Subject: A remote-control football player for our online shop

Hello,

We sell family games online and want to add a remote-control soccer robot: a small toy player that a child drives around the floor, that takes the ball along and shoots it. Two children play against each other, so we need every player in two team colours. We expect to sell 100,000 players a year. It is a middle-priced toy, so cost matters a good deal, but a dull shot would cost us more in returns.

The player should stand 165 mm tall to the top of its head and, ready to play, cover no more than 190 mm across by 180 mm front to back. With its ball it must weigh less than 300 g. It plays indoors on hard floors and tables, at 0.4 m/s or more. The ball has to stay with it through a turn, and a shot should roll at least 1 m. The ball must not pass a 44.5 mm gauge. Children should be able to pose the arms by hand.

We want half an hour of play per charge, and a full charge in under two and a half hours from the USB Micro-B lead that we stock. The child should see when it is charging. It has to obey our existing 2.4 GHz handset. Each hand must take our goalkeeper's guard, which has a round stem 7.8 mm thick.

Most of our returns come from parcels. The player must survive a fall of 0.75 m onto a hard floor, and whatever a knock is allowed to push off must go back on without tools. It has to meet EN 71-1 and EN 62115; a child must not be able to reach the battery without a tool.

Please send us your proposal.

Kind regards,
Product manager, family games

The designer's answer:

**What the brief means in numbers**

Places are in mm: x to the robot's right, y forward, z up from the floor.

- Driving: I plan for 0.26 kg. Reaching 0.46 m/s in 0.3 s takes 0.26 × 0.46 / 0.3 = 0.40 N, and rolling, at 5% of the weight, adds 0.13 N.
- Shooting: a 5 g ball at 2 m/s carries ½ × 0.005 × 2² = 10 mJ. The leg must carry several times that.
- Falling: 0.26 × 9.81 × 0.75 = 1.9 J, almost 200 times such a shot. This load counts in the choice of materials.

**A footballer that need not walk**

| Question | Chosen | Rejected, and why |
|---|---|---|
| Moving | two driven wheels in the heels, a free roller in front | Walking: with the hip at 76 mm, a swing of 20° each way gives 52 mm a step, so 0.4 m/s needs almost 8 steps a second |
| Steering | one motor per wheel | A steered wheel also needs a second motor, and cannot turn on the spot |
| Kicking | a spring, wound slowly by a cam | A motor on the hip: see below |
| Keeping the ball | two long blades that snap on | Blades moulded to the frame: they could break it in a fall, and the carton would have to be 172 mm wide instead of about 115 |

A mostly white figure stands in front of a coloured frame that holds the wheel drives and carries a backpack with the battery. The second team colour then needs only other pellets in the same moulds.

**Two wheels under a tall body**

The 22 mm wheels stand 58 mm apart at y = 5, and the roller at y = 41. The drive motors sit about 71 mm up, almost over the axle, and the cell about 118 mm up and behind it, so a hard start can rock the robot backward. A hoop behind the heels, 1.2 mm above the floor at y = -47, stops it after 1.3°.

Each wheel has a size 130 motor. The train is 26/10 × 36/10 × 36/10 × 32/36 = 30 to 1, which turns 13,000 rpm into about 430 without load. At 400 rpm the speed is 400/60 × π × 0.022 = 0.46 m/s.

**The kick**

The toe lies 76 mm from the hip and swings 50°, so it travels 66 mm. From rest to 2 m/s that takes 0.07 s. To put 45 mJ into the leg in that time, a motor would have to give 0.64 W on average and twice that at the end. The same motor gives a wheel 0.57 W. The cam has 275° at 80 rpm, or 0.57 s, and needs only 0.08 W plus friction.

A worm and two gears (24 × 56/10 = 134 to 1) turn a snail cam. It pushes a follower back against the kick spring, from 39 to 64 N mm: 51.5 × 0.87 rad = 45 mJ. At the step the follower drops and its finger throws the lever, and with it the leg, forward. At the end of the swing the lever meets a rubber block, which takes nearly all the energy if no ball is there.

Only a weak second spring takes the leg back with the follower. A child who pulls a cocked leg forward therefore loads the cam with no more than this spring. A leaf switch parks the cam just before the step, on a part of constant radius, so the next shot comes at once.

**Torque at each axis**

| Axis | Needs | Has |
|---|---|---|
| Each wheel | 0.53 N × 11 / 2 = 2.9 mN m | 13.7 mN m rated |
| Kick cam | about 27 mN m: 5 N on the peg × 2.6 mm/rad of rise, plus friction of 0.2 × 5 N at 14.3 mm | 37 mN m rated |
| Hip | 45 mJ per kick | the spring, 39 to 64 N mm |
| Shoulders | 7 g × 35 mm = 2.4 N mm to hold an arm; the guard comes on top, and I need its weight from you | an O-ring squeezed from 1.5 to 1.2 mm; to be tested |

With friction of 0.6 and all the weight on them, the tyres slip at 8.4 mN m each, before the motors reach their rating. The 2 mm steel axle is held on both sides of the wheel, 12.9 mm apart; half the weight bends it with about 4 MPa. A fall loads it far more; that force is still to be worked out.

**Materials and processes at 100,000 a year**

| Pieces | Material | Process |
|---|---|---|
| Frame, gear covers, skirt, hub covers, backpack, gearbox, pelvis cover, head, arms, shoulder pegs, legs | ABS | injection moulding |
| Blades, feet, base, heel hoop, chest, ball | PP, tough in a fall | injection moulding |
| Gears, wheels, roller, worm, cam, follower, lever, arbor | acetal, slides with little or no grease | injection moulding |
| Tyres; visor | TPE; PC | injection moulding |
| Two springs | spring steel | wire coiling |
| Buffer; cell pad | rubber; foam tape | die cutting |
| Board | FR4 | printed and soldered |

This volume pays for moulds. As a rule, outer walls get 1° of draft, ribs 0.6°, and openings that close steel on steel 3°. Frame, gearbox and base are split into right and left halves, so most bearings and screw posts lie along the mould's opening.

Motors, pins, cell, switches, lamps, plugs and O-rings are bought, and so are 24 tapping screws, all 2.3 mm thick.

**Battery, board and wires**

The cell holds 3.7 V × 0.4 Ah = 1.48 Wh; at an estimated mean of 2.6 W that lasts 34 minutes. Three blocked motors draw 3 × 1.65 = 5 A, and the 15 C cell allows 6 A. Every motor is to have its own resettable fuse; these are not in the model yet.

The cell lies behind a door whose screw is captive. Two lamps in the visor are the eyes, and are to glow while it charges. Five leads with two-pole plugs and the cell's three wires plug into the back of the board, through a window behind the door. No wire crosses a moving joint.

**Putting it together, and opening it again**

1. Build each wheel drive into its frame half and close it with the gear cover.
2. Build the kick drive into the right gearbox half, wind both springs there, and close it.
3. Close the head round the neck.
4. Set hoop, roller, backpack and torso on the left side, add the right side, and drive the screws.
5. Fit the legs, then slide on skirt and chest from the front. Plug in the leads, fit the cell and close the door.
6. Screw on the hub covers and shoulder pegs, cement the arms on, and snap in the blades.

The cell can be changed through the door. The cemented arms hide the shoulder screws that lock hub covers and chest, so the kick drive is not repairable.

**Check against the brief**

| Target | Verdict |
|---|---|
| 165 mm to the top of the head | met; a raised arm reaches higher |
| 190 × 180 mm | met: 172 × 161 mm |
| Under 300 g with ball | met on paper: I budgeted 228 g, the pieces add up to about 262 g; to be weighed |
| 0.4 m/s | met: 0.46 m/s at the drive's rated speed |
| Ball stays in a turn | to be tested; the blades reach to y = 114 and hook inward |
| Shot of 1 m | to be tested: how much its flat faces brake the ball is not worked out; if it stops short, they must be domed |
| Ball over 44.5 mm | met: 46.7 mm across its flattest faces |
| Arms posed by hand | to be tested |
| Half an hour of play | to be tested: 34 minutes by calculation, a thin margin on an estimated load |
| Charge under 2.5 h | to be tested: 0.4 Ah / 0.25 A = 1.6 h, plus the slow end of the charge |
| Charging visible; Micro-B | to be tested: the charging circuit is planned but not drawn, and of the socket there are only the holes in the board |
| Two colours | met by a change of pellets; only blue is drawn |
| Handset | to be tested: a radio is planned, but the controller's program is not part of this design; it needs your handset's protocol, and a pairing that keeps two players apart |
| Guard's stem | split tube in each palm; grip to be tested |
| Fall of 0.75 m | to be tested |
| Refitting without tools | to be tested: the blades, the only pieces meant to come off in a fall, snap in by hand |
| EN 71-1, EN 62115 | to be tested; the battery door needs a screwdriver |
| Cost | not costed; 44 different mouldings are a lot of tooling, to be priced before any is ordered |

Weak spots, some of them still open:

- Most walls are only 1.1 to 1.2 mm, and hidden ones have windows, to save weight. The fall test decides whether that holds; a wall that cracks must be made thicker.
- Clearance under the hoop is 1.2 mm, so a carpet edge stops the robot.
- Only the right leg kicks; the player must steer the ball in front of it.
- The kick spring stays wound while the leg is parked, and loads the acetal follower all that time. Its creep must be worked out before release; if the shot suffers, the follower's tail needs a larger section.
- An arm that breaks cannot be replaced. If one breaks in the fall test, it must be reinforced.

design.py (build123d, millimetres) builds the pieces and their assembly, and ends with product, the parts list, where each made piece names the folder of its shop programs. Its other words: bodies: what moves as one, the first standing still; joins: how the copies of a body hold; joints: a tree, each at 0 in the pose drawn; after: joints that move first; loose: taken away before the rest moves; flexible: thin and springy; stops: copies that meet at the end of a range; couples: gears, screws, belts and cables; followers: pushed along until they touch; rolls: how it runs on the floor; springs: their two ends; cables: drawn only; order: each copy with the way it comes from, and how far; show: about six seconds of the product at work; along: threaded on before the wire is fixed; yearly: how many are made in a year; spec: the ratings, loads, sizes and flows of such a product; drives: what moves each axis. Part 1 of 3:

FILE: design.py
"""Remote-control soccer robot: x is its right, y its front. Handed pieces are drawn for the right side (side = 1)."""

import functools
import math
from bisect import bisect
from itertools import accumulate

from build123d import *


# ---------------------------------------------------------------- mouldings and fastenings
THIN_WALL, WALL, HEAD_WALL, THICK_WALL = 1.1, 1.2, 1.25, 1.45  # thin for covers, thick under louvres
DRAFT, RIB_DRAFT, SHUT_OFF = 1, 0.6, 3
PLAY = 0.2  # between mouldings that lie side by side
SCREW_D, SHORT_SCREW, LONG_SCREW = 2.3, 8, 14  # tapping screws
PILOT, CLEARANCE, HEAD_ROOM = 1.8, 2.6, 5
POST_D, SLEEVE_D, SPIGOT = 4.6, 7.2, 1.2  # a post takes the thread and enters the sleeve that takes the head
PIN_D, PIN_SLIP, PIN_RUN, PIN_LOOSE, PIN_BOSS = 2, 2.04, 2.1, 2.2, 4.4  # ISO 2338 pins; their seats, and the bores of gears and roller
KNURL_D, KNURL_BORE, KNURL_RIDGES = 2.06, 1.97, 12  # every pressed pin and motor shaft has a straight knurl

SIDE = Plane.YZ  # outlines are (y, z), heights are x
FRONT = Plane((0, 0, 0), x_dir=(-1, 0, 0), z_dir=(0, 1, 0))  # outlines are (-x, z), heights are y
PLAN = Plane.XY


def polar(at, radius, angle):
    return at[0] + radius * math.cos(math.radians(angle)), at[1] + radius * math.sin(math.radians(angle))


def bearing(a, b):
    return math.degrees(math.atan2(b[1] - a[1], b[0] - a[0]))


def elbow_of(a, reach_a, b, reach_b):
    """The point at reach_a from a and reach_b from b, on the right of the line a to b."""
    span = math.dist(a, b)
    return polar(a, reach_a, bearing(a, b) - math.degrees(math.acos((reach_a**2 + span**2 - reach_b**2) / (2 * reach_a * span))))


# ---------------------------------------------------------------- axes
AXLE = (5, 11)
HIP, KICK = (34, 76), 50
HUB, SHOULDER = (34, 97), (34, 123)
RIGHT_ARM_POSE, LEFT_ARM_POSE = -85, -13
ROLLER = (41, 5)

# ---------------------------------------------------------------- backpack: u runs up the door, d is the depth under it
PACK_FOOT, PACK_LEAN = (-38, 80), 21
PACK = Plane((0, *PACK_FOOT), x_dir=(1, 0, 0), z_dir=(0, *polar((0, 0), 1, 180 - PACK_LEAN)))


def pack(u, d, *radius):
    return (*polar(polar(PACK_FOOT, u, 90 - PACK_LEAN), d, -PACK_LEAN), *radius)


BOX_HALF, BOX_HIGH, BOX_DEEP, BOX_WALL = 24, 58.4, 19.5, 1.6
SEAM, SEAM_STEP, STEP_HIGH = 8, 4, 10
LUG_U, LUG_DEPTH, LUG_D, LUG_X, LUG_SEAT = -6.5, 13.5, 11, 32, 29.4
BARREL_D, BARREL_X = 6.8, 11
DOOR_SCREW, DOOR_SEAT = (0, -5.3), 2.4
WAIST_D, WAIST_LONG, RETAINER = 1.6, 2.6, (1.7, 4.5, 0.4)  # the door's screw is captive: a nylon washer stays on its waist (IEC 62115)
DOOR_TAB = [(-8.5, 1.5), (-4.6, -10.6, 2.5), (4.6, -10.6, 2.5), (8.5, 1.5)]
DOOR_STUDS = (11.5, 52.5)
STRIP_HALF, STRIP_TOP = 17.8, 70.4
BOARD_DEPTH, BOARD_T, BOARD_HALF, BOARD_FOOT, BOARD_TOP, BOARD_CORNER = 33, 0.8, 17, -14, 37, 1
BOARD_SCREWS = [(-13.4, 3.5), (13.4, 3.5)]
POWER_SWITCH, SWITCH_LEVER, USB_SOCKET = (3, -11.6), 7, (-9.5, -11.25)
SOCKETS = {"kick": (7.6, 6), "right": (-14, 16.5), "left": (14, 16.5), "park": (-14, 23.5), "eyes": (14, 23.5)}  # JST PH, on the board's back
SWITCH_PINS, SWITCH_LEGS, SOCKET_PINS, PLUG_HIGH = (-2, 0, 2), (-4.1, 4.1), (-1, 1), 8
CELL_SOCKET, CELL_PINS, CELL_PLUG_HIGH = (-3, 7.5), (-3.96, 0, 3.96), 16.5  # JST VH, on the board's back
PLUG_WINDOW = [(-10.4, 2.2, 1), (10.4, 2.2, 1), (10.4, 7.2, 1), (20, 7.2, 2), (20, 32.8, 2), (-20, 32.8, 2), (-20, 7.2, 2), (-10.4, 7.2, 1)]  # all leads plug in through it, behind the door
CELL_SIZE, CELL_AT, CELL_PAD_T, CELL_PAD_CORNER = (20, 37, 6), (-3, 46), 1, 2  # 602035 pouch, crosswise on foam tape, free to swell
CELL_FLOOR = THIN_WALL - BOX_DEEP
CELL_SEAT = CELL_FLOOR + CELL_PAD_T

# ---------------------------------------------------------------- wheel drive
MODULE, BACKLASH = 0.5, 0.06  # each tooth is thinned by BACKLASH
CLOSER = 0.05  # the pins stand this much too close, since the teeth push the gears apart in their play
PINION_TEETH, PINION_SHIFT, PINION_TIP = 10, 0.15, 3.12
CROWN_TEETH, COMPOUND_TEETH, IDLER_TEETH, WHEEL_TEETH = 26, 36, 36, 32
CROWN_RING, CROWN_UNDER = (6.2, 7.2), 3.3  # its teeth, and how far its face lies from the motor's axis


def centres(a, b):
    return MODULE * (a + b) / 2 + PINION_SHIFT * (PINION_TEETH in (a, b)) - CLOSER


CROWN, MOTOR_ANGLE = (-9, 50.5), 60
COMPOUND = polar(CROWN, centres(PINION_TEETH, COMPOUND_TEETH), -125)
IDLER_1 = polar(COMPOUND, centres(PINION_TEETH, IDLER_TEETH), -125)
IDLER_2 = elbow_of(IDLER_1, centres(IDLER_TEETH, IDLER_TEETH), AXLE, centres(IDLER_TEETH, WHEEL_TEETH))
GEAR_PINS = [CROWN, COMPOUND, IDLER_1, IDLER_2]
GEAR_X, GEAR_STEP, GEAR_LONG = 20.2, 2.8, 5.5  # the gears' inner end, their second plane, their length
IDLER_FACE, COMPOUND_FACE = GEAR_LONG - 0.4, 0.3  # clear of the wheel's flange, and of the cover
MOTOR_X, MOTOR_NOSE = 27.8, 11.7
MOTOR_D, MOTOR_FLATS, MOTOR_LONG, MOTOR_CAP, MOTOR_BOSS, MOTOR_SHAFT = 20.1, 15.1, 25, 5, 6.1, 8  # size 130
MOTOR_TAB, MOTOR_TAB_LONG, MOTOR_SEAT = 6.6, 3, MOTOR_BOSS + 0.05
PINION_SEAT, WORM_SEAT = 3, 2.2  # from the motor's nose; the shaft's end stops in their blind bores
WHEEL_D, RIM_D, TYRE_X, TYRE_WIDE, RIM_KEYS = 22, 15, 26.3, 5.6, 4
TYRE_STRETCH, TYRE_GROOVES = 0.03, (2.8, 4.2)


def motor(a, b, *radius):
    """a runs from the crown gear up the motor's axis, b across it to the front."""
    return (*polar(polar(CROWN, a, MOTOR_ANGLE), b, MOTOR_ANGLE - 90), *radius)


# ---------------------------------------------------------------- frame
RIM_X, FRAME_X = 20, 27.5
COVER_X, PLATE_X = RIM_X - THIN_WALL, FRAME_X - WALL
STRUT_X, FENDER_X, HOUSING_X, POD_X = 30, 34.3, 39.5, 40.5
WELL_R = 12
STRUT_BACK = [(-18.8, 71.5, 2), (-23, 60.5, 1), (-26.3, 59, 2), (-35.5, 43, 9), (-37.5, 3, 2)]
STRUT_FRONT = [(7.5, 22, 2), (0.5, 28.5, 5), (-5.5, 33, 3.5), (-0.5, 38, 4), (12, 43, 4), (16.5, 50, 5), (17, 70, 5)]
GEAR_CASE = [*STRUT_BACK, (4, 3, 2), *STRUT_FRONT, motor(42.5, 12.5, 4), motor(42.5, -14.4, 4)]
GEAR_COVER = [*STRUT_BACK, (13.2, 3, 8), (13.2, 16, 5), *STRUT_FRONT, motor(38.5, 12.5, 2), motor(38.5, -14, 2)]
BAND = [pack(-10, 16, 2), pack(-14, 30, 2), pack(26, 40, 2), pack(62, 41), pack(62, 18), pack(9, 18, 8), pack(-3, 14, 2)]
STRUT_PANEL = [(-27, 15, 2), (4, 15, 2), (6.3, 22, 2), (0, 28, 4), (-6.6, 33.2, 3), (-1, 38.7, 3), (6.5, 42.5, 2), (-4, 56, 3), (-12, 56, 3), (-19, 42, 3), (-27, 37, 3)]
CHEEK = {COVER_X + 0.5: [(-23.7, 58.2, 1), (-34.9, 42.8, 9), (-35.5, 29.5, 6), (-26, 24.6, 5), (-12, 27, 4), (-6.5, 36, 3), (-5.5, 51.2, 1)],
         15.5: [(-23.5, 58, 1), (-34.5, 42.7, 9), (-35, 30.5, 6), (-26.5, 26.3, 5), (-18.5, 27.8, 4), (-13, 37.5, 3), (-12, 53.6, 1)]}  # the bulge on a strut's inner side
SHROUD_R, SHROUD_X = MODULE * (WHEEL_TEETH + 2) / 2 + 0.3, TYRE_X - 0.3  # round the wheel's gear
HOUSING = {FRAME_X - 0.5: [motor(-0.5, -14.5, 3), motor(-0.5, 12.4, 3), motor(42.4, 12.4, 4), motor(42.4, -14.5, 4)],
           HOUSING_X - 2.5: [motor(1.5, -12.8, 2.5), motor(1.5, 12.1, 2.5), motor(39.5, 12.1, 3), motor(39.5, -12.8, 3)],
           HOUSING_X: [motor(5, -10.5, 2), motor(5, 11, 2), motor(37, 11, 2), motor(37, -10.5, 2)]}
HOOD_FOOT, HOOD_BACK = 58.7, 0.6
HOOD = {0: [(HOOD_FOOT, HOOD_BACK, 0), (HOOD_FOOT, 41.5, 0), (69, 42.5, 3), (76.5, 40, 3), (88.8, 25, 3), (83.4, 10.5, 3), (73.5, HOOD_BACK, 3)],
        12.5: [(58.9, 0.8, 0), (58.9, 41.3, 0), (69, 42.3, 3), (76.3, 39.8, 3), (88.5, 25, 3), (83.1, 10.6, 3), (73.3, 0.8, 3)],
        23: [(59.1, 1, 0), (59.1, 41.1, 0), (69, 42.1, 3), (75.2, 39.4, 3), (77, 25, 3), (76, 10.8, 3), (71.6, 1, 3)],
        FRAME_X: [(59.2, 7, 0), (59.2, 40.9, 0), (68.6, 41.6, 3), (73.8, 38.5, 3), (74.6, 25, 3), (73.6, 12, 3), (70, 7, 3)]}  # x: (u, d, radius)
HOOD_SCREW = (15.2, 148)
HOOD_PLATE = [(1.9, 128.3, 1), (4.5, 129.8, 1), (13.1, 130.2, 1), (16.6, 135.4, 1), (-3.7, 141.6, 1), (-8.6, 133.1, 1)]
HOOD_RIVETS = [(-2.6, 139.4), (-6, 133.5), (1.5, 130), (12.2, 131.9), (13.9, 134.6)]
HEEL_POD = (-38, 9.5, 6.2)  # from y, to y, radius
BLADE_PEGS = [(-32, 5, 6.8, 1.5), (-1, 5.6, 5.6, 1.9)]  # y, diameter, length, slit; they snap in with 10 and 23 N and hold 30 and 70 N, or 19 N at the blade's tip
BLADE_BARB, BARB_LEAD, BARB_RETURN, BLADE_SOCKET_D = 0.4, 25, 55, 7.6
BLADE_KEY = (-13, -11, 10, 15)  # y and z of a lug above the pegs' line: a blade fits one heel, one way up
ANKLE_PODS = [(-23.5, 13, 37.6, 28.5, 35), (-13, 10, 36.5, 28, 33.3)]  # y, width, x, top, cap's top
ANKLE_FIN = [(-37.7, 3.2, 2), (-30, 3.2, 1), (-25, 36.5, 1), (-28.5, 36.5, 1), (-36.3, 28, 8)]
FIN_POCKET = [(-35.1, 18.7, 0.5), (-27.5, 18.7, 0.5), (-27.5, 29.8, 0.5), (-32.7, 29.8, 0.5), (-34.8, 27.4, 2)]
FIN_TOP, FIN_PITCH, FIN_COUNT = (-25.3, 57.6), 3.9, 4
LOUVRE_PITCH, LOUVRE_COUNT = 3.8, 4
STRUT_SCREW, STRUT_JOINT, COVER_SCREW, COVER_PEG = (-1.5, 43.5), 24.7, (-23, 11), (10, 55)
COVER_SEAT, PIN_END, PIN_FLOOR = RIM_X + 1.3, 18.1, 28.3
TUB = [(-18.6, 71.2), (-21.2, 60.8), (-24.4, 57.6), pack(-16, 42), (16.3, 50), (16.7, 60.2)]  # outside of the floor and its two walls
BRIDGE, BRIDGE_D = (-20, 50.6), 7.6
UPPER_PEG, UPPER_PEG_D, LOWER_PEG, LOWER_PEG_D = (17.5, 123.5), 7, (12, 65), 5
HOOP_HALF, HOOP_FOOT, HOOP_TOP, HOOP_LEAN = 32, 1.2, 24, 6
HOOP_ARM, HOOP_TONGUE, HOOP_BOSS_X = (8.5, 13.5), (-34, -30.5, 2.4), 11.7  # the arm's foot and top; the tongue's y, y and thickness
BASE_X, BASE_BARREL_D = 10.6, 16.4
BASE = [(8, 3.5, 2), (18, 3.5, 2), (22, 1.6, 2), (49, 1.6, 2), (47.6, 24, 2.5), (31, 23.5, 4), (18, 17, 3), (8, 17, 2)]
BASE_SCREW, BARREL_SCREW, BARREL_PEG = (27, 11), polar(AXLE, 5, 180), polar(AXLE, 5, 0)
ROLLER_D, ROLLER_WIDE = 10, 6

# ---------------------------------------------------------------- blade, seen from above
BLADE = [(42, -31, 1), (52, -28, 4), (65, 2, 30), (77, 30, 50), (84, 66, 60), (86, 103, 6), (76, 114, 6), (58, 111, 2), (58, 105, 2), (72, 97, 2), (69, 70, 30), (54, 44, 12), (42, 12, 1)]
BLADE_TOP, BLADE_UNDER, BLADE_ROOT = 12.2, 10.9, 3.4
BLADE_KEEL = [(42.9, 6), (55.8, 42.5), (69.6, 67)]

# ---------------------------------------------------------------- torso
CORE_X = 11
CORE = [(8, 61, 3), (62.3, 61, 12), (62.3, 87.2, 0.6), (60.5, 87.2, 0), (60.5, 115.5, 3), (45, 128.5, 3), (9, 128.5, 3), (9, 103, 2), (13.5, 98.5, 2), (13.5, 74, 2), (8, 69, 2)]
PELVIS_BACK, PELVIS_KEYS = 41, (45, 80)  # where the cover ends underneath; the y and the z of its two keys
CORE_SCREWS = [(54.5, 71), (19.5, 91)]
NECK_Y, NECK_HALF, NECK_TOP = 48, 8.4, 135.6
CHEST_FOOT = 92.4
CHEST = [(22.5, 20.7, 131.7, 7), (42, 20.35, 131.3, 7), (60.3, 20, 122, 5), (62.2, 19.2, 120.2, 4.2), (63, 17.6, 118.4, 3)]  # y, half width, top, corner
HUB_X, HUB_SEAT, HUB_FACE_X, HUB_D, HUB_FACE_D = 20.8, 27, 29.5, 36, 20.6
SHOULDER_D, SHOULDER_X = 16, 23.8
SHOULDER_TUBE, SHOULDER_JOURNAL, WASHER_HEAD_D = (17.4, 8.2), (26.6, 5.2), 6.5  # x and diameter of what the hub cover has round the shoulder's screw
SHOULDER_PEG_D, O_RING_X, O_RING_SQUEEZED = 9, 22.2, 1.2
SKIRT_TOP, SKIRT_LIP = 92.2, 87.5
SKIRT = [(-37.8, 5, 2), (37.8, 5, 2), (37.8, 58, 2.5), (-37.8, 58, 2.5)]
SKIRT_HEM = [(28, 95), (24.5, 88), (24.5, 81), (37, 69.5), (58.5, 76), (70, 76)]

# ---------------------------------------------------------------- head: rows are z, half width, back, front, fullness
HEAD_Y, HEAD_FOOT = 47, 132
FACE = [(132, 11.5, 11, 18, 2.3), (135, 14, 14, 21, 2.3), (141, 15.3, 16, 22.5, 2.3), (147, 15.3, 16, 22, 2.3), (153, 15, 15.5, 21, 2.3)]
HELMET = [(143, 16.2, 17, 24, 2.4), (149, 17, 18, 24.3, 2.4), (154, 17.3, 18, 23.3, 2.4), (158, 15.2, 16, 19.5, 2.3), (161.5, 11, 11.5, 14, 2.2), (164, 5.8, 6, 7.2, 2.1), (165, 1.8, 2, 2.2, 2)]
BROW = (145.3, 0.2)  # its height in the middle, and its rise to each side
CREASE = [(-19, 153), (-11.5, 153.6), (-6, 151.3), (6, 151.3), (11.5, 153.6), (19, 153)]  # round the helmet
CHIN = [(132.6, 18.9), (135, 21.2), (138, 22.5), (141, 22.8)]  # z and front of the ridge down the face
VISOR = [(-12.4, 141.5, 1.5), (-7, 137.5, 4), (0, 140.4, 3), (7, 137.5, 4), (12.4, 141.5, 1.5), (12.4, 147.1, 1.2), (0, 145, 1), (-12.4, 147.1, 1.2)]
EYE = (6.4, 142.1)
VISOR_INSIDE, VISOR_POST, LED_Y = 2.9, 56, 60  # under the face; where the back of the head bears on the visor; where the lamps seat
EAR_Z, EAR_D, EAR_X = 141.5, 16.4, (15.4, 19.2)
HEAD_SCREW, HEAD_JOINT = (0, 152), HEAD_Y + 11

# ---------------------------------------------------------------- arm, hanging from its shoulder
UPPER_ARM, FOREARM, ELBOW_BEND = 21.5, 33, 30
ELBOW = (0, -UPPER_ARM)
WRIST = polar(ELBOW, FOREARM, ELBOW_BEND - 90)
ARM_X, ARM_SPLAY = 31.5, 13.5  # the open inner side of the arm leans outward
CAP_X = 25

# ---------------------------------------------------------------- leg and foot, standing
LEG_X, LEG_SEAM, THIGH_HALF, SHIN_HALF, FOOT_HALF = 22.5, -6, 9, 10.3, 11
THIGH = [(29, 55, 2), (46, 55, 2), (50, 70, 8), (45.5, 87.3, 10.5), (22.7, 87.3, 10.5), (22.9, 70, 9)]
SHIN = [(29.5, 25.5, 1), (37.5, 26.4, 1.5), (53.5, 55, 3), (47, 60.5, 3), (27, 60.5, 6), (20.5, 47, 16), (21, 32.2, 1)]
ANKLE, LUG_HALF, ANKLE_RIB_TOP = (29.5, 32.5), 1, 41.5
FOOT_LUG_WIDE, FOOT_LUG_TIP, FOOT_LUG_TIP_WIDE = 11, 51, 5  # the foot's lug; its tip lies in a rib across the shin, which keeps the foot from tipping
ANKLE_EYE = POST_D + 0.15
FOOT_TOP = [(52.4, -2), (52, 7.5, 2), (45, 16, 6), (44, 26, 2), (29.4, 25.1, 1.5), (20, 32.4, 1.5), (12.2, 27, 1.5), (11, -2)]
SOLE = [(8, 27), (15.8, 21.2), (18.7, 21.8), (25.4, 16), (25.9, 11), (42, 2), (58, 2)]

# ---------------------------------------------------------------- kick drive
# The cam cocks the follower against the kick spring. The follower's finger drives the lever, and so the leg, forward; only the weak link spring takes it back.
# A cocked leg that is pulled forward therefore swings to the buffer and loads neither peg nor cam. Places are taken from the hip, with the leg forward.
FOLLOWER_LONG, FOLLOWER_ANGLE, FOLLOWER_PEG_D, FOLLOWER_DISC_R, FOLLOWER_X, FOLLOWER_T = 14, 40, 4, 5.6, 5.5, 2
TAIL_LONG, TAIL_ANGLE, TAIL_R, TAIL_PEG_D = 11, -45, 2.2, 2.8
TAIL_T, TAIL_CORE_D = 3.8, 1.6  # the tail bears both wound springs for as long as the leg is parked; it is cored behind its peg
TAIL_ROOT = [(3.7, 36), (1.7, 0), (3.8, -63)]  # radius, and angle from the tail: clear of the cam and the pin
SPRING_PEG_END = -8  # the pegs of tail and lever reach past all the end play of the springs
JOURNAL_D, JOURNAL_END, HIP_PIN_LONG, HIP_PIN_END = 6.3, 10.3, 14, 9.4  # the follower runs in the lever's hub
ARBOR_D, ARBOR_X, ARBOR_FLANGE, STUB_D, STUB_X = 8.2, (-9.6, -1.2), 0.9, 5, 6.2
LEVER_X, LEVER_T, LEVER_DISC_R, LEVER_HUB_D, COLLAR_D, COLLAR_SPOKES = 7.6, 2.1, 7.5, 10, 22, 8
STOP_LONG, DOG_ROOT, DOG_UNDER, DOG_TOP, DOG_X = 17.5, 6, -2.5, 0.3, 3.3  # the finger lies on the dog, and the dog on the buffer
LINK_PEG, LINK_PEG_D = (-11, -1.1), 2.4
SQUARES, SQUARE_X = {1: 7, -1: 8.5}, (13.4, 18.5)  # the right leg sits on a square of the lever, the left on one of the gearbox
CAM_BASE, CAM_GAP, CAM_TEETH, WORM_WHEEL_TEETH = 2, 0.5, 56, 24  # the follower stops on the boss of the cam's pin before the gap is used up
PEG_FREE, PEG_COCKED = polar(HIP, FOLLOWER_LONG, FOLLOWER_ANGLE), polar(HIP, FOLLOWER_LONG, FOLLOWER_ANGLE - KICK)
CAM = polar(PEG_FREE, CAM_BASE + FOLLOWER_PEG_D / 2 + CAM_GAP, bearing(PEG_COCKED, PEG_FREE))
CAM_LOBE = math.dist(CAM, PEG_COCKED) - FOLLOWER_PEG_D / 2
CAM_X, CAM_WEB, CAM_PLAY, CAM_RISE, CAM_DROP, CAM_PARK = -0.7, 2.8, 0.65, (20, 295), 350, 320
FLAG_R, FLAG_ANGLE, FLAG_D, FLAG_X = 7.8, 145, 3, -8.3  # a pin on the cam's back lifts the park switch
HUB_ENDS, END_FLOAT, KICK_PIN_END = (-4, 5.2), 0.1, 9  # cam and worm wheel run free on their pins, between thrust bosses
WORM_WHEEL = polar(CAM, centres(PINION_TEETH, CAM_TEETH), 73)
WORM_PITCH_D, WORM_LONG, WORM_X, WORM_WHEEL_FACE = 5, 9.4, -2.05, 0.7
WORM_Z = WORM_WHEEL[1] + (MODULE * WORM_WHEEL_TEETH + WORM_PITCH_D) / 2
KICK_MOTOR_Y = 40
SPRING_D, SPRING_LEG = 10, 11
SPRINGS = {"kick": (0.8, 0.9, 4, -8.6, 75), "link": (0.5, 0.6, 2, -3.7, 70)}  # wire, pitch, whole turns, x, preload: 39 to 64 N mm and 45 mJ; 11 to 18 N mm
BUFFER_AT, BUFFER_TOP, BUFFER_FOOT, BUFFER_HIGH, BUFFER_T, BUFFER_X, BUFFER_CORNER = -13, 8.4, 11.4, 5, 6, 3.6, 0.5
BUFFER_SPOT = (HIP[0] + BUFFER_AT, HIP[1] + DOG_UNDER)
PARK_CASE, PARK_HOLES, PARK_HOLE, PARK_TERMINAL = (6, 4.6, 5.2), (-4.8, -2), 1.6, (3, 0.2, 1.4)  # a leaf switch, drawn from the root of its leaves
PARK_REACH, PARK_WIDE, PARK_LEAF, PARK_GAP = 13, 3, 0.2, 0.7  # it closes at 302 degrees of cam, 7 more or less for 0.5 mm of error, and is lifted 1.7 mm further
PARK_X, PARK_SWITCH = -9.6, (CAM[0] - 0.3 - PARK_REACH, CAM[1] + 7.65)

BALL_D, BALL_WALL, BALL_HOLE, BALL_AT, BALL_REACH = 51, 0.8, 7.9, (22, 135), 58  # a 12 mm finger passes the holes freely


# ================================================================ features
def outline(corners, inset=0.0):
    """A closed wire through corners (a, b, radius), moved inward by inset."""
    if sum(p[0] * q[1] - q[0] * p[1] for p, q in zip(corners, [*corners[1:], corners[0]])) < 0:
        corners = corners[::-1]
    points, rounds = [Vector(c[0], c[1]) for c in corners], []
    for before, here, after, corner in zip([points[-1], *points], points, [*points[1:], points[0]], corners):
        come, go = (here - before).normalized(), (after - here).normalized()
        turn = math.atan2(come.cross(go).Z, come.dot(go))
        inward = (Vector(-come.Y, come.X) + Vector(-go.Y, go.X)).normalized()
        tip = here + inward * (inset / math.cos(turn / 2))
        radius = max(corner[2] - math.copysign(1, turn) * inset, 0.25) if len(corner) > 2 and corner[2] else 0
        reach, bulge = radius * math.tan(abs(turn) / 2), math.copysign(radius / math.cos(turn / 2) - radius, turn)
        rounds.append((tip - come * reach, tip + inward * bulge, tip + go * reach, go))
    edges = []
    for (start, middle, end, go), following in zip(rounds, [*rounds[1:], rounds[0]]):
        if (end - start).length > 1e-6:
            edges.append(Edge.make_three_point_arc(start, middle, end))
        run = (following[0] - end).dot(go)
        if run < -1e-6:
            raise ValueError(f"corner radii overlap at {end}")
        if run > 1e-6:
            edges.append(Edge.make_line(end, following[0]))
    return Wire(edges)


def rect(a0, a1, b0, b1, radius=0):
    return [(a0, b0, radius), (a1, b0, radius), (a1, b1, radius), (a0, b1, radius)]


def ribbon(path, thick):
    """The corners of a wall that lies on the left of path."""
    ways = [bearing(p, q) for p, q in zip(path, path[1:])]
    turns = [(a, (b - a + 180) % 360 - 180) for a, b in zip([ways[0], *ways], [*ways, ways[-1]])]
    return [*(p[:2] for p in path), *[polar(p, thick / math.cos(math.radians(turn / 2)), way + turn / 2 + 90) for p, (way, turn) in zip(path, turns)][::-1]]


def slope(height, angle=DRAFT):
    return abs(height) * math.tan(math.radians(angle))


def stack(plane, levels, smooth=False):
    """A loft through levels (height, corners, inset)."""
    return Solid.make_loft([plane.offset(height) * outline(corners, inset) for height, corners, inset in levels], ruled=not smooth)


def pad(plane, corners, start, end, draft=DRAFT, inset=0.0, edge=0.0, bevel=None):
    """An extrusion that narrows from start to end. Its end has a round edge, or a bevel (height, width)."""
    if not draft and not bevel:
        solid = Solid.extrude(Face(plane.offset(start) * outline(corners, inset)), plane.z_dir * (end - start))
    else:
        knee = end - math.copysign(bevel[0], end - start) if bevel else end
        levels = [(start, corners, inset), (knee, corners, inset + slope(knee - start, draft))]
        solid = stack(plane, levels + ([(end, corners, levels[1][2] + bevel[1])] if bevel else []))
    if edge:
        solid = solid.fillet(edge, solid.faces().sort_by(Axis(plane.origin, plane.z_dir))[-1 if end > start else 0].edges())
    return solid


def turned(plane, at, profile):
    """A revolve of profile (radius, height, corner radius) about the plane's normal through at."""
    if profile[0][0] and profile[-1][0]:
        profile = [(0, profile[0][1]), *profile, (0, profile[-1][1])]
    return plane.location * Pos(at[0], at[1]) * Solid.revolve(Face(Plane.XZ * outline(profile)), 360, Axis.Z)


def boss(plane, at, d, start, end, draft=RIB_DRAFT, edge=0.0):
    """A round boss or pocket, d across at start, that narrows toward its end."""
    return turned(plane, at, [(d / 2, start), (d / 2 - slope(end - start, draft), end, edge)])


def bore(plane, at, d, mouth, end, lead=0.25, draft=0):
    """A pin hole with a lead-in at its mouth."""
    way, foot = math.copysign(1, end - mouth), (d / 2 - slope(end - mouth, draft), end)
    return turned(plane, at, [(d / 2 + lead, mouth - way * 0.05), (d / 2 + lead, mouth), (d / 2, mouth + way * lead), foot] if lead else [(d / 2, mouth), foot])


def screw_hole(plane, at, mouth, end):
    return bore(plane, at, PILOT, mouth, end, draft=RIB_DRAFT)


def post(plane, at, root, joint):
    """A boss that takes a tapping screw, and ends in the sleeve of the other half."""
    end = joint + math.copysign(SPIGOT, joint - root)
    return boss(plane, at, POST_D + 2 * slope(end - root, RIB_DRAFT), root, end, edge=0.3)


def pilot(plane, at, root, joint):
    return screw_hole(plane, at, joint + math.copysign(SPIGOT, joint - root), root)


def sleeve(plane, at, root, joint):
    return boss(plane, at, SLEEVE_D + 2 * slope(joint - root, RIB_DRAFT), root, joint)


def seat(outside, joint):
    """Where the screw's head bears in a sleeve."""
    return joint + math.copysign(SPIGOT + WALL, outside - joint)


def sleeve_hole(plane, at, outside, joint):
    """The well for the head, the hole for the shank, and the socket for the post."""
    way, floor = math.copysign(1, outside - joint), seat(outside, joint)
    return turned(plane, at, [(HEAD_ROOM / 2 + slope(outside - floor, RIB_DRAFT), outside), (HEAD_ROOM / 2, floor), (CLEARANCE / 2, floor), (CLEARANCE / 2, joint + way * SPIGOT),
                              (POST_D / 2 + 0.1, joint + way * SPIGOT), (POST_D / 2 + 0.1, joint + way * 0.3), (POST_D / 2 + 0.5, joint - way * 0.1)])


def cut(*tools):
    add(list(tools), mode=Mode.SUBTRACT)


def mirrored(part):
    with BuildPart() as left:
        add(part)
        mirror(about=Plane.YZ, mode=Mode.REPLACE)
    return left.part


def teeth(count, start, end):
    """A spur gear of the module with a tooth on +x; the pinions are shifted."""
    shift = PINION_SHIFT if count == PINION_TEETH else 0
    pitch, pressure = MODULE * count / 2, math.radians(20)
    base, root, tip = pitch * math.cos(pressure), pitch - 1.25 * MODULE + shift, PINION_TIP if shift else pitch + MODULE
    involute = lambda angle: math.tan(angle) - angle
    thick = math.pi * MODULE / 2 + 2 * shift * math.tan(pressure) - BACKLASH
    half = lambda r: math.degrees(thick / (2 * pitch) + involute(pressure) - involute(math.acos(min(base / r, 1))))
    low, edges = max(base, root), []
    for k in range(count):
        at = lambda r, way, k=k: polar((0, 0), r, 360 * k / count + way * half(r))
        flank = (low, (low + tip) / 2, tip)
        edges += [Edge.make_three_point_arc(*(at(r, -1) for r in flank)), Edge.make_line(at(tip, -1), at(tip, 1)), Edge.make_three_point_arc(*(at(r, 1) for r in flank[::-1]))]
        gap = [at(low, 1), at(root, 1), at(root, -1, k + 1), at(low, -1, k + 1)] if low > root + 0.1 else [at(low, 1), polar((0, 0), root, 360 * (k + 0.5) / count), at(low, -1, k + 1)]
        edges += [Edge.make_line(p, q) for p, q in zip(gap, gap[1:])] if len(gap) > 3 else [Edge.make_three_point_arc(*gap)]
    return Solid.extrude(Face(PLAN.offset(start) * Wire(edges)), (0, 0, end - start))


# ================================================================ frame
def hood(inset=0.0):
    """The hood over the backpack, with its crest."""
    top = max(HOOD)
    return stack(SIDE, [(x - inset * (1 if x == top else 0.55), [pack(*c) for c in corners], inset) for x, corners in HOOD.items()])


def housing(inset=0.0):
    """The bulge round the drive motor."""
    foot, top = min(HOUSING), max(HOUSING)
    return stack(SIDE, [(x - inset * (1 if x in (foot, top) else 0.4), corners, inset) for x, corners in HOUSING.items()])


def strut_panel(inset=0.0):
    corners = [(y, max(z, 18) if inset else z, r) for y, z, r in STRUT_PANEL]
    return pad(SIDE, corners, FRAME_X - 0.5 - inset, STRUT_X - inset, draft=4 if inset else 10, inset=inset, edge=0 if inset else 0.6)


def heel_pod(inset=0.0):
    back, front, r = HEEL_POD
    pod = pad(SIDE, rect(back, front, AXLE[1] - r, AXLE[1] + r, r), FRAME_X - 0.5 - inset, POD_X - inset, inset=inset - 0.2, edge=0 if inset else 0.4)
    return pod & pad(SIDE, rect(back + 2.6, front + 1, 0, 20), RIM_X, POD_X, draft=RIB_DRAFT) if inset else pod


def upright_bump(y, wide, x, foot, top, edge, root=FRAME_X - 0.5):
    """Half of an upright cylinder that stands out of the strut."""
    r = wide / 2
    body = pad(PLAN, [(root, y - r - 0.3), (x, y - r, r - 0.6), (x, y + r, r - 0.6), (root, y + r + 0.3)], foot - 1, top + 1, draft=0)
    return body & pad(FRONT, [(2 - FRAME_X, foot), (-x - 0.2, foot + 0.4, edge), (-x - 0.2, top - 0.4, edge), (2 - FRAME_X, top)], y - wide, y + wide, draft=0)


def ankle_pockets():
    return [pocket for y, wide, x, top, cap in ANKLE_PODS
            for pocket in (upright_bump(y, wide - 2.6, x - 1.3, 20.5, top - 1.3, 0.3, PLATE_X - 0.5), pad(SIDE, rect(y - wide * 0.31 + 1.4, y + wide * 0.31 - 1.4, 22, cap - 1.8, 1), PLATE_X - 1, x - 4, draft=2))]


def wheel_well():
    return boss(SIDE, AXLE, 2 * (WELL_R + 0.55), RIM_X - 1, FENDER_X - WALL, draft=SHUT_OFF)


def fender():
    """A ring over the top and back of the wheel, closed by the disc that carries the axle."""
    ring = boss(SIDE, AXLE, 2 * (WELL_R + WALL + 0.2), FRAME_X - 0.5, FENDER_X, draft=DRAFT, edge=0.8)
    arc = pad(SIDE, [(-12, 3.2), (2, 3.2), polar(AXLE, 14.5, 62), (0, 28), (-12, 28)], PLATE_X, FENDER_X + 1)
    return [ring & arc, boss(SIDE, AXLE, 19, FENDER_X - WALL - 0.5, FENDER_X + 0.2, draft=3, edge=0.5)]


def bulkheads(start, end):
    """The two walls that hold a drive motor by its bearing bosses."""
    spans = [(MOTOR_NOSE - 1.6, MOTOR_NOSE - 0.05), (MOTOR_NOSE + MOTOR_LONG + 0.05, MOTOR_NOSE + MOTOR_LONG + 1.6)]
    return [pad(SIDE, [motor(a, b) for a, b, _ in rect(a0, a1, -5, 5)], start, end, draft=RIB_DRAFT) for a0, a1 in spans]


def motor_plane(side=1):
    """Origin on the drive motor's nose, z along its shaft, y across its flats."""
    return Plane((side * MOTOR_X, *motor(MOTOR_NOSE, 0)), x_dir=(0, *polar((0, 0), 1, MOTOR_ANGLE - 90)), z_dir=(0, *polar((0, 0), -1, MOTOR_ANGLE)))


def motor_seats():
    return bore(motor_plane(), (0, 0), MOTOR_SEAT, 2, -MOTOR_LONG - 2, lead=0)


def louvres():
    """Grooves that run across the housing's face and down its back."""
    spots = [33 - LOUVRE_PITCH * k for k in range(LOUVRE_COUNT)]
    return [pad(SIDE, [motor(*c) for c in rect(a - 0.85, a + 0.85, -16, 1.5, 0.5)], HOUSING_X + 0.2, 32, draft=1.5) - housing(0.55) for a in spots]


@functools.cache
def frame_half():
    """What the two frame halves share: side plate, hood, motor housing, strut and heel."""
    lug = pack(LUG_U, LUG_DEPTH)
    with BuildPart() as frame:
        add([pad(SIDE, GEAR_CASE, PLATE_X, FRAME_X, draft=0, edge=0.5), pad(SIDE, BAND, PLATE_X, FRAME_X, draft=0)])
        add(pad(SIDE, GEAR_CASE, PLATE_X, RIM_X, draft=RIB_DRAFT) - pad(SIDE, GEAR_CASE, RIM_X - 1, PLATE_X + 1, draft=RIB_DRAFT, inset=WALL + 0.1))
        add([hood(), housing(), strut_panel(), heel_pod(), *fender()])
        add([boss(SIDE, lug, LUG_D, PLATE_X, LUG_X, edge=0.7), pad(SIDE, ANKLE_FIN, FRAME_X - 0.5, 31.2, draft=2, edge=0.5)])
        for y, wide, x, top, cap in ANKLE_PODS:
            add([upright_bump(y, wide, x, 18.3, top, 1), upright_bump(y, wide * 0.62, x - 2, top - 2, cap, 2)])

        # Fins on the strut, armour plates, louvres and rivet heads.
        fins = [polar(FIN_TOP, FIN_PITCH * k, 240) for k in range(FIN_COUNT)]
        add([pad(SIDE, ribbon([polar(at, 10, -28), at], 2.3), FRAME_X - 0.5, 31.3, draft=3, bevel=(0.8, 0.4)) for at in fins])
        add([pad(SIDE, HOOD_PLATE, FRAME_X - 0.5, FRAME_X + 0.8, draft=12),
             pad(SIDE, [pack(30.5, 39.3, 0.5), pack(39.5, 18.8, 0.5), pack(56, 18.8, 0.5), pack(56, 39.9, 0.5)], FRAME_X - 0.5, FRAME_X + 0.6, draft=12),
             pad(SIDE, [motor(*c) for c in rect(6.5, 18.5, -9, 9, 1)], HOUSING_X - 0.5, HOUSING_X + 0.6, draft=12)])
        cut(*louvres())
        add([boss(SIDE, motor(a, -11.8), 3, HOUSING_X - 4.5, HOUSING_X + 0.3, draft=3, edge=0.9) for a in (7.5, 36.3)])
        add([boss(SIDE, motor(a, 10.4), 3, HOUSING_X - 4.5, HOUSING_X + 0.3, draft=3, edge=0.9) for a in (4.6, 37.2)])
        cut(*(boss(SIDE, at, 1.5, FRAME_X + 1, FRAME_X + 0.2, draft=10) for at in HOOD_RIVETS),
            *(boss(SIDE, motor(a, b), 1.5, HOUSING_X + 0.8, HOUSING_X + 0.05, draft=10) for a in (8.5, 16.5) for b in (-7, 7)))

        # The rooms behind all that.
        cut(hood(WALL), housing(THICK_WALL), strut_panel(WALL + 0.1), *ankle_pockets(), pad(SIDE, FIN_POCKET, PLATE_X - 0.1, 29.9, draft=2))
        cut(*hood_openings())
        add(boss(SIDE, AXLE, 2 * (WELL_R + WALL + 0.1), STRUT_X - 0.6, PLATE_X, draft=0) & pad(SIDE, [(-12, 4), (0, 4), (7, 24.5), (-12, 28)], PLATE_X, STRUT_X, draft=0))
        cut(wheel_well(), heel_pod(WALL + 0.1), pad(SIDE, rect(4.2, 9, 20, 26), RIM_X - 1, PLATE_X))

        # Ribs: along the backpack, toward the chest, behind the strip, and in front of the battery box's tongue.
        add([pad(SIDE, ribbon([pack(HOOD_FOOT + 1, 18), pack(9, 18)], WALL), PLATE_X + 0.5, BOX_HALF + PLAY, draft=0),
             pad(SIDE, ribbon([pack(31, 39.6), pack(54, 40.3)], 1.6), PLATE_X + 0.5, 17.5, draft=RIB_DRAFT),
             pad(SIDE, [pack(*c) for c in rect(60, 68, 4.4, 6.3)], FRAME_X, 7, draft=RIB_DRAFT) & hood(0.5),
             pad(SIDE, [pack(*c) for c in rect(60, 65, BOX_DEEP + 0.1, BOX_DEEP + 1.7)], PLATE_X + 0.5, 12, draft=RIB_DRAFT)])

        # Bearings for the pins, the motor's cradle, screw bosses and blade sockets
        add([*(boss(SIDE, at, PIN_BOSS, STRUT_X - 0.6, GEAR_X + GEAR_LONG + PLAY) for at in GEAR_PINS),
             boss(SIDE, CROWN, PIN_BOSS + 0.2, HOUSING_X, STRUT_X - 1) & housing(0.7), boss(SIDE, AXLE, PIN_BOSS + 0.3, POD_X - 1, FENDER_X - WALL - 0.2, draft=1.5),
             *(boss(SIDE, (y, AXLE[1]), BLADE_SOCKET_D, POD_X - 1, POD_X - long) for y, _, long, _ in BLADE_PEGS), boss(SIDE, IDLER_1, PIN_BOSS + 0.1, 33.8, STRUT_X - 1),
             pad(SIDE, rect(BLADE_PEGS[1][0], AXLE[0], AXLE[1] - 2.1, AXLE[1] + 2.1), POD_X - 1, POD_X - BLADE_PEGS[1][2] + 0.2, draft=RIB_DRAFT),
             boss(SIDE, COVER_SCREW, SLEEVE_D + 0.2, POD_X - 1, RIM_X), boss(SIDE, COVER_PEG, 5, FRAME_X - 0.3, RIM_X),
             boss(SIDE, STRUT_SCREW, SLEEVE_D, STRUT_X - 0.6, STRUT_JOINT + SPIGOT), boss(SIDE, UPPER_PEG, 9.3, PLATE_X + 0.5, PLATE_X - 1),
             *(wall & housing(WALL / 2) for wall in bulkheads(HOUSING_X, MOTOR_X)),
             pad(SIDE, [motor(*c) for c in rect(MOTOR_NOSE + MOTOR_LONG + 1, 42, -4.8, 4.8)], HOUSING_X, 32.3, draft=RIB_DRAFT) & housing(WALL / 2 + 0.1),
             pad(SIDE, rect(-36.4, -34, AXLE[1] - 2.6, AXLE[1] + 2.6), POD_X - 1, POD_X - BLADE_PEGS[0][2] + 0.2, draft=RIB_DRAFT),
             *(pad(SIDE, [motor(*c) for c in rect(a, a + 1.2, -5, 5)], HOUSING_X - 1, MOTOR_X + MOTOR_FLATS / 2 + 0.05) for a in (15, 27))])
        cut(motor_seats(), *(bore(SIDE, at, PIN_SLIP, GEAR_X + GEAR_LONG + PLAY, PIN_FLOOR) for at in GEAR_PINS), boss(SIDE, IDLER_1, 1.6, PIN_FLOOR - 0.1, 32.4),
            bore(SIDE, AXLE, PIN_SLIP, FENDER_X - WALL - 0.2, 36.2), key_window(),
            *(turned(SIDE, (y, AXLE[1]), [(d / 2 + 0.4, POD_X + 0.1), (d / 2, POD_X - 1.2), (d / 2, POD_X - long - 0.1)]) for y, d, long, _ in BLADE_PEGS),
            boss(SIDE, COVER_SCREW, HEAD_ROOM + 0.3, POD_X + 0.1, COVER_SEAT), bore(SIDE, COVER_SCREW, CLEARANCE, RIM_X - 1, COVER_SEAT + 1, lead=0), bore(SIDE, COVER_PEG, 2.7, RIM_X, PLATE_X, draft=RIB_DRAFT),
            sleeve_hole(SIDE, STRUT_SCREW, STRUT_X + 1, STRUT_JOINT),
            boss(SIDE, lug, 6.5, LUG_X + 0.1, LUG_SEAT, draft=2), bore(SIDE, lug, CLEARANCE, PLATE_X - 1, LUG_X, lead=0),
            boss(SIDE, UPPER_PEG, UPPER_PEG_D + 0.45, 16, FRAME_X + 1), boss(SIDE, UPPER_PEG, 10.8, FRAME_X + 0.8, FRAME_X - 0.2, draft=10))
    return frame.part


def key_window():
    return pad(SIDE, rect(*BLADE_KEY), POD_X - WALL - 0.2, POD_X + 0.1, draft=SHUT_OFF, inset=-0.3)


def hood_openings():
    """Open toward the middle: for the strip and the door's tabs, toward the backpack, and for the chest."""
    spots = [(rect(55, STRIP_TOP + 0.75, -3, 3.5), STRIP_HALF + PLAY), (rect(55, 62.3, 1, 9), STRIP_HALF + 1.7),
             ([(55, 16.6), (63, 16.6), (63, 39), (61.7, 39), (61.7, 46), (55, 46)], PLATE_X)]
    return [*(pad(SIDE, [pack(*c) for c in corners], -1, x, draft=SHUT_OFF) for corners, x in spots), pad(SIDE, rect(15, 33, 113, 132.75), -1, CHEST[0][1] + 0.4, draft=SHUT_OFF)]


def hood_sleeve(end):
    """The boss of the hood's screw, with a web to the wall."""
    web = pad(SIDE, [polar(HOOD_SCREW, r, angle) for r, angle in ((2.8, -70), (5.4, -22), (6, 32), (5.4, 86), (2.8, 135))], 24, end + 0.2, draft=RIB_DRAFT)
    return (sleeve(SIDE, HOOD_SCREW, 24, end) + web) & hood(0.3)


def make_frame_right():
    with BuildPart() as frame:
        add(frame_half())
        add(hood_sleeve(0))
        cut(sleeve_hole(SIDE, HOOD_SCREW, FRAME_X, 0))
    return frame.part


def make_frame_left():
    with BuildPart() as frame:
        add(frame_half())
        add([hood_sleeve(7.5), post(SIDE, HOOD_SCREW, 8, 0)])
        cut(boss(SIDE, HOOD_SCREW, HEAD_ROOM + 0.4, FRAME_X, 9), pilot(SIDE, HOOD_SCREW, 7.5, 0))
        mirror(about=Plane.YZ, mode=Mode.REPLACE)
    return frame.part


def cheek(inset=0.0):
    return stack(SIDE, [(x + inset, corners, inset) for x, corners in CHEEK.items()])


def shroud():
    """Closes the wheel's gear in, but for the mesh with the idler; two tabs reach to the strut's walls."""
    (y, z), root = AXLE, RIM_X - 0.5
    ring = boss(SIDE, AXLE, 2 * (SHROUD_R + THIN_WALL), COVER_X, SHROUD_X) - boss(SIDE, AXLE, 2 * SHROUD_R + 0.13, SHROUD_X + 0.1, RIM_X)
    gap = boss(SIDE, IDLER_2, MODULE * (IDLER_TEETH + 2) + 1.2, SHROUD_X + 0.1, RIM_X)
    return [ring - gap, pad(SIDE, rect(y - 9.7, y - 5.6, 3.1, 4.2), root, SHROUD_X - 0.2, draft=RIB_DRAFT), pad(SIDE, rect(y - 0.6, y + 0.5, z + SHROUD_R + 0.4, z + 12.7), root, SHROUD_X - 0.2, draft=RIB_DRAFT)]


def motor_vents():
    """They air the drive motor into the tub."""
    return [pad(SIDE, [motor(*c) for c in rect(first, last, -7.3, 9.3, 1.5)], RIM_X + 0.1, COVER_X - 0.1, draft=SHUT_OFF) for first, last in ((17.5, 25.7), (29.5, 35.4))]


def gear_cover_half(side):
    """The inner wall of a strut, with half of the floor under the board and half of the bridge."""
    (first, last, thick), top, bulge = HOOP_TONGUE, HOOP_ARM[1], min(CHEEK) + 0.6
    with BuildPart() as cover:
        add(pad(SIDE, GEAR_COVER, RIM_X, COVER_X, draft=0, inset=0.07, edge=0.4))
        add([pad(SIDE, ribbon(TUB, 1.35), COVER_X + 0.6, 0.05, draft=RIB_DRAFT), cheek(), *shroud(),
             pad(SIDE, ribbon([(16.65, 59), (16.8, 70), motor(36, 12.3)], 1.25), COVER_X + 0.6, CORE_X + 0.3, draft=RIB_DRAFT, inset=0.03)])
        cut(board_window(side), cheek(THIN_WALL), *motor_vents())
        add([boss(SIDE, at, PIN_BOSS, RIM_X, PIN_END - 1, edge=0.3) for at in (*GEAR_PINS, STRUT_SCREW)] + [boss(SIDE, at, PIN_BOSS - 0.1, COVER_X, bulge) & cheek(0.5) for at in GEAR_PINS[:3]])
        add([boss(SIDE, CROWN, 4, COVER_X, RIM_X + 0.15), boss(SIDE, motor(CROWN_RING[0], 0), 2.6, RIM_X - 0.5, GEAR_X + GEAR_STEP + 0.12, edge=0.4)])  # they back the crown gear at its hub and under its mesh
        add([boss(SIDE, COVER_PEG, 2.6, RIM_X - 0.5, RIM_X + 3, edge=0.4), boss(SIDE, AXLE, PIN_BOSS, COVER_X + 0.5, 14.8, edge=0.4),
             boss(SIDE, BARREL_PEG, 2.6, COVER_X + 0.5, 16, edge=0.4), boss(SIDE, LOWER_PEG, LOWER_PEG_D + 3.1, COVER_X + 0.5, 14, draft=DRAFT),
             pad(SIDE, [pack(*c) for c in rect(12, 20, BOARD_DEPTH + BOARD_T + 0.1, BOARD_DEPTH + BOARD_T + 1.3)], COVER_X + 0.5, BOARD_HALF - 1.3, draft=RIB_DRAFT),  # backs the board as the plugs go in
             post(SIDE, STRUT_SCREW, RIM_X - 0.8, STRUT_JOINT), *bulkheads(RIM_X - 0.8, MOTOR_X - 0.05),
             *(pad(SIDE, [motor(*c) for c in rect(a, a + 1.2, -5, 5)], RIM_X - 0.8, MOTOR_X - MOTOR_FLATS / 2 - 0.05) for a in (15, 27))])
        if side > 0:
            add([boss(SIDE, BRIDGE, BRIDGE_D - 0.6, bulge, 0, draft=DRAFT), boss(SIDE, BRIDGE, 4.65, 0.5, -3, draft=DRAFT, edge=0.4)])
            cut(boss(SIDE, BRIDGE, 4.9, RIM_X + 0.1, 1.5, draft=DRAFT), boss(SIDE, BRIDGE, 2.2, -3.1, 2, draft=DRAFT))
        else:
            add(boss(SIDE, BRIDGE, BRIDGE_D + 0.2, bulge, 0))
            cut(boss(SIDE, BRIDGE, 5.5, RIM_X + 0.1, 3), bore(SIDE, BRIDGE, 4.7, 0, 3.5, lead=0.3))
        cut(motor_seats(), *(bore(SIDE, at, PIN_SLIP, RIM_X + 0.15 * (at == CROWN), PIN_END) for at in GEAR_PINS), bore(SIDE, AXLE, PIN_SLIP, RIM_X, 15.8),
            *(bore(SIDE, at, CLEARANCE, COVER_X - 2, RIM_X + 1, lead=0) for at in (COVER_SCREW, BARREL_SCREW)), pilot(SIDE, STRUT_SCREW, PIN_END + 0.1, STRUT_JOINT),
            bore(SIDE, LOWER_PEG, LOWER_PEG_D + 0.2, 14, COVER_X, lead=0.4, draft=RIB_DRAFT),
            pad(SIDE, rect(first - 0.1, last + 0.1, top - thick - 0.1, top + 0.1), COVER_X - 1, RIM_X + 1, draft=0))
    return cover.part


def make_gear_cover_right():
    return gear_cover_half(1)


def make_gear_cover_left():
    return mirrored(gear_cover_half(-1))


def board_window(side):
    """The slot in the floor: on the right for a USB plug's grip, on the left for the switch."""
    under, over, wide = (-2, 6.2, -USB_SOCKET[0] + 5.5) if side > 0 else (1.6, 4.4, POWER_SWITCH[0] + 2.6)
    return pad(SIDE, [pack(*c) for c in rect(-18, -13, BOARD_DEPTH + under, BOARD_DEPTH + over)], -1, wide)


def base_shell(inset=0.0):
    block = pad(SIDE, BASE, -inset, BASE_X - inset, inset=inset, edge=0 if inset else 1.5)
    return block + boss(SIDE, AXLE, BASE_BARREL_D + 0.3 - 2 * inset, -inset, COVER_X - inset, edge=0 if inset else 0.6)


def floor_slots():
    """One for the roller, and two behind it to save weight."""
    return [pad(SIDE, rect(ROLLER[0] - 5.6, ROLLER[0] + 5.6, 0, 5), -1, ROLLER_WIDE / 2 + 0.6, draft=SHUT_OFF, inset=-0.1), pad(SIDE, rect(23.4, ROLLER[0] - 7.6, 0, 5), -1, 7.5, draft=SHUT_OFF),
            pad(SIDE, rect(AXLE[0] - 2, 19.5, 0, 6.5), -1, 7.5, draft=SHUT_OFF)]

def base_half(side):
    """Half of the block between the feet, with the barrel that joins it to the strut."""
    with BuildPart() as base:
        add(base_shell())
        cut(base_shell(THIN_WALL), *floor_slots())
        add([boss(SIDE, ROLLER, PIN_BOSS, BASE_X - 1, ROLLER_WIDE / 2 + 0.3), boss(SIDE, BARREL_SCREW, POST_D, COVER_X - 1, 10.5)])
        add([pad(SIDE, rect(ROLLER[0] - 1.9, ROLLER[0] + 1.9, 2.4, ROLLER[1]), BASE_X - 1, ROLLER_WIDE / 2 + 0.7, draft=RIB_DRAFT),
             pad(SIDE, rect(BARREL_SCREW[0] - 2.4, BARREL_SCREW[0], AXLE[1] - 2.1, AXLE[1] + 2.1), COVER_X - 1, 10.6, draft=RIB_DRAFT)])  # webs tie both bosses to the wall
        add(post(SIDE, BASE_SCREW, BASE_X - 1, 0) if side > 0 else sleeve(SIDE, BASE_SCREW, BASE_X - 1, 0))
        cut(pilot(SIDE, BASE_SCREW, BASE_X - 1.2, 0) if side > 0 else sleeve_hole(SIDE, BASE_SCREW, BASE_X + 1, 0),
            bore(SIDE, ROLLER, PIN_SLIP, ROLLER_WIDE / 2 + 0.3, 8.3), screw_hole(SIDE, BARREL_SCREW, COVER_X, 10),
            bore(SIDE, AXLE, PIN_BOSS + 0.1, COVER_X, 14), bore(SIDE, BARREL_PEG, 2.7, COVER_X, 15))
    return base.part


def make_base_right():
    return base_half(1)


def make_base_left():
    return mirrored(base_half(-1))


def hoop_skin(inset=0.0, foot=HOOP_FOOT, top=HOOP_TOP):
    corners = [(-HOOP_HALF, -10), (-HOOP_HALF, -43, 4), (0, -49.7, 125), (HOOP_HALF, -43, 4), (HOOP_HALF, -10)]
    return pad(PLAN, corners, foot, top, draft=HOOP_LEAN, inset=inset + math.copysign(slope(foot - HOOP_FOOT, HOOP_LEAN), foot - HOOP_FOOT))


def over_hoop_arms():
    """All that lies above the hoop's arms, which rise to its top edge at their roots."""
    return pad(SIDE, [(-60, HOOP_TOP), (-42.5, HOOP_TOP), (-35.5, HOOP_ARM[1]), (10, HOOP_ARM[1]), (10, 50), (-60, 50)], -60, 60, draft=0)


def make_heel_hoop():
    """Stops a fall backward. Each arm takes the screw of a gear cover, and has a tongue in a slot of that cover."""
    (first, last, thick), (foot, top), (y, z) = HOOP_TONGUE, HOOP_ARM, COVER_SCREW
    with BuildPart() as hoop:
        add(hoop_skin())
        cut(hoop_skin(THIN_WALL, HOOP_FOOT - 1, HOOP_TOP + 1), pad(SIDE, [(-38.7, 0), (0, 0), (0, 25), (-37.9, 25)], -40, 40, draft=0))
        for side in (1, -1):
            arm = pad(PLAN, rect(side * (COVER_X - 1.6), side * COVER_X, -48, y), HOOP_TOP, foot, draft=RIB_DRAFT, inset=-slope(HOOP_TOP - top, RIB_DRAFT))
            add([(arm & hoop_skin(0.8, top=HOOP_TOP + 1)) - over_hoop_arms(), pad(PLAN, rect(side * (COVER_X - 1), side * (RIM_X + 0.3), first, last), top, top - thick, draft=RIB_DRAFT),
                 pad(PLAN, rect(side * HOOP_BOSS_X, side * COVER_X, y - 2.5, y + 2.5), top, foot, draft=RIB_DRAFT)])
            cut(screw_hole(SIDE, COVER_SCREW, side * COVER_X, side * (HOOP_BOSS_X + 1)))
    return hoop.part


def blade_peg(y, d, long, slit):
    """Two prongs, each with a barb that catches behind its socket."""
    z, peg, run = AXLE[1], d / 2 - 0.05, 1 / slope(1, BARB_RETURN)
    crest = POD_X - long - 0.05 - BLADE_BARB * run
    tip = crest - 0.3 - 0.8 / slope(1, BARB_LEAD)
    barb = [(peg - 0.7, crest + 0.65 * run), (peg - 0.05, crest), (peg - 0.05, crest - 0.3), (peg - 0.85, tip)]
    stem = turned(SIDE, (y, z), [(peg, POD_X + 1), (peg, crest - 0.15), (peg - 1, tip + 0.2)])
    for way in (1, -1):
        stem += turned(SIDE, (y + way * (BLADE_BARB + 0.1), z), barb).rotate(Axis((0, y + way * (BLADE_BARB + 0.1), z), (1, 0, 0)), 90 + 90 * way)
    return stem - [pad(PLAN, rect(tip - 2, POD_X - 0.1, y - slit / 2, y + slit / 2, 0.6), z + way * 3.2, z) for way in (1, -1)]


@functools.cache
def make_blade_right():
    """Gathers the ball; a slit peg at each end of its root snaps into the heel pod."""
    back, front, r = HEEL_POD
    z = AXLE[1]
    with BuildPart() as blade:
        add([pad(PLAN, BLADE, z, BLADE_TOP, draft=8, bevel=(0.65, 1.4)), pad(PLAN, BLADE, z, BLADE_UNDER, draft=20)])
        keel = pad(PLAN, ribbon(BLADE_KEEL[::-1], 1.4), z, 4, draft=DRAFT)
        add(keel & pad(SIDE, [(5, 12), (5, 4.6), (34, 4.8, 10), (68, 10.6), (68, 12)], 30, 90, draft=0))
        root = pad(SIDE, rect(back, front, z - r, z + r, r), POD_X, POD_X + BLADE_ROOT + 1, draft=0, inset=0.05)
        face = [(-POD_X, z), (-POD_X - 0.12, z + r), (-POD_X - BLADE_ROOT + 0.3, z + r, 1.2), (-POD_X - BLADE_ROOT, z), (-POD_X - BLADE_ROOT + 0.3, z - r, 1.2), (-POD_X - 0.12, z - r)]
        add(root & pad(FRONT, face, back - 1, front + 1, draft=0))
        first, last, foot, top = BLADE_KEY
        add([pad(PLAN, rect(POD_X - 4, POD_X + 1, first, last), z, end) for end in (foot, top)])
        cut(pad(PLAN, rect(POD_X + 1.1, POD_X + 2.4, back + 11, front - 16, 0.6), z - r - 0.1, z - 1), boss(PLAN, (POD_X + 1.7, front - 8), 1.5, z + r + 0.1, z + r - 2))
        add([blade_peg(*sizes) for sizes in BLADE_PEGS])
    return blade.part


def make_blade_left():
    return mirrored(make_blade_right())


# ================================================================ backpack, drawn with z out of the door
PACK_OUTLINE = [(-BOX_HALF, 0, 3.5), (BOX_HALF, 0, 3.5), (BOX_HALF, BOX_HIGH, 0.5), (-BOX_HALF, BOX_HIGH, 0.5)]


def door_skin(inset=0.0):
    shape = lambda half, foot, top: [(-half, foot, 3.5), (half, foot, 3.5), (half, top, 0.5), (-half, top, 0.5)]
    return stack(PLAN, [(-SEAM - inset, PACK_OUTLINE, inset), (-SEAM_STEP - inset / 3, shape(23.3, 0.1, BOX_HIGH - 0.1), inset), (-0.5 - inset * 0.8, shape(21.4, 0.2, BOX_HIGH - 0.2), inset), (-inset, shape(20.7, 0.7, BOX_HIGH - 0.4), inset)])


def under_seam(gap=0.0):
    """All that lies on the box's side of the stepped seam. The step leaves the door room to slide."""
    corners = [(-40, -40), (80, -40), (80, -SEAM + gap), (STEP_HIGH + 0.8 + gap, -SEAM + gap), (STEP_HIGH + gap, -SEAM_STEP + gap), (-40, -SEAM_STEP + gap)]
    return pad(SIDE, corners, -60, 60, draft=0)


def box_room():
    """Under the door's deep part the walls are thinner."""
    return (pad(PLAN, [(x, y, 3) for x, y, _ in PACK_OUTLINE], 0, CELL_FLOOR, inset=BOX_WALL - 0.1)
            + pad(PLAN, rect(-BOX_HALF, BOX_HALF, STEP_HIGH + 0.5, BOX_HIGH, 1.5), -SEAM + 0.5, CELL_FLOOR, inset=WALL))
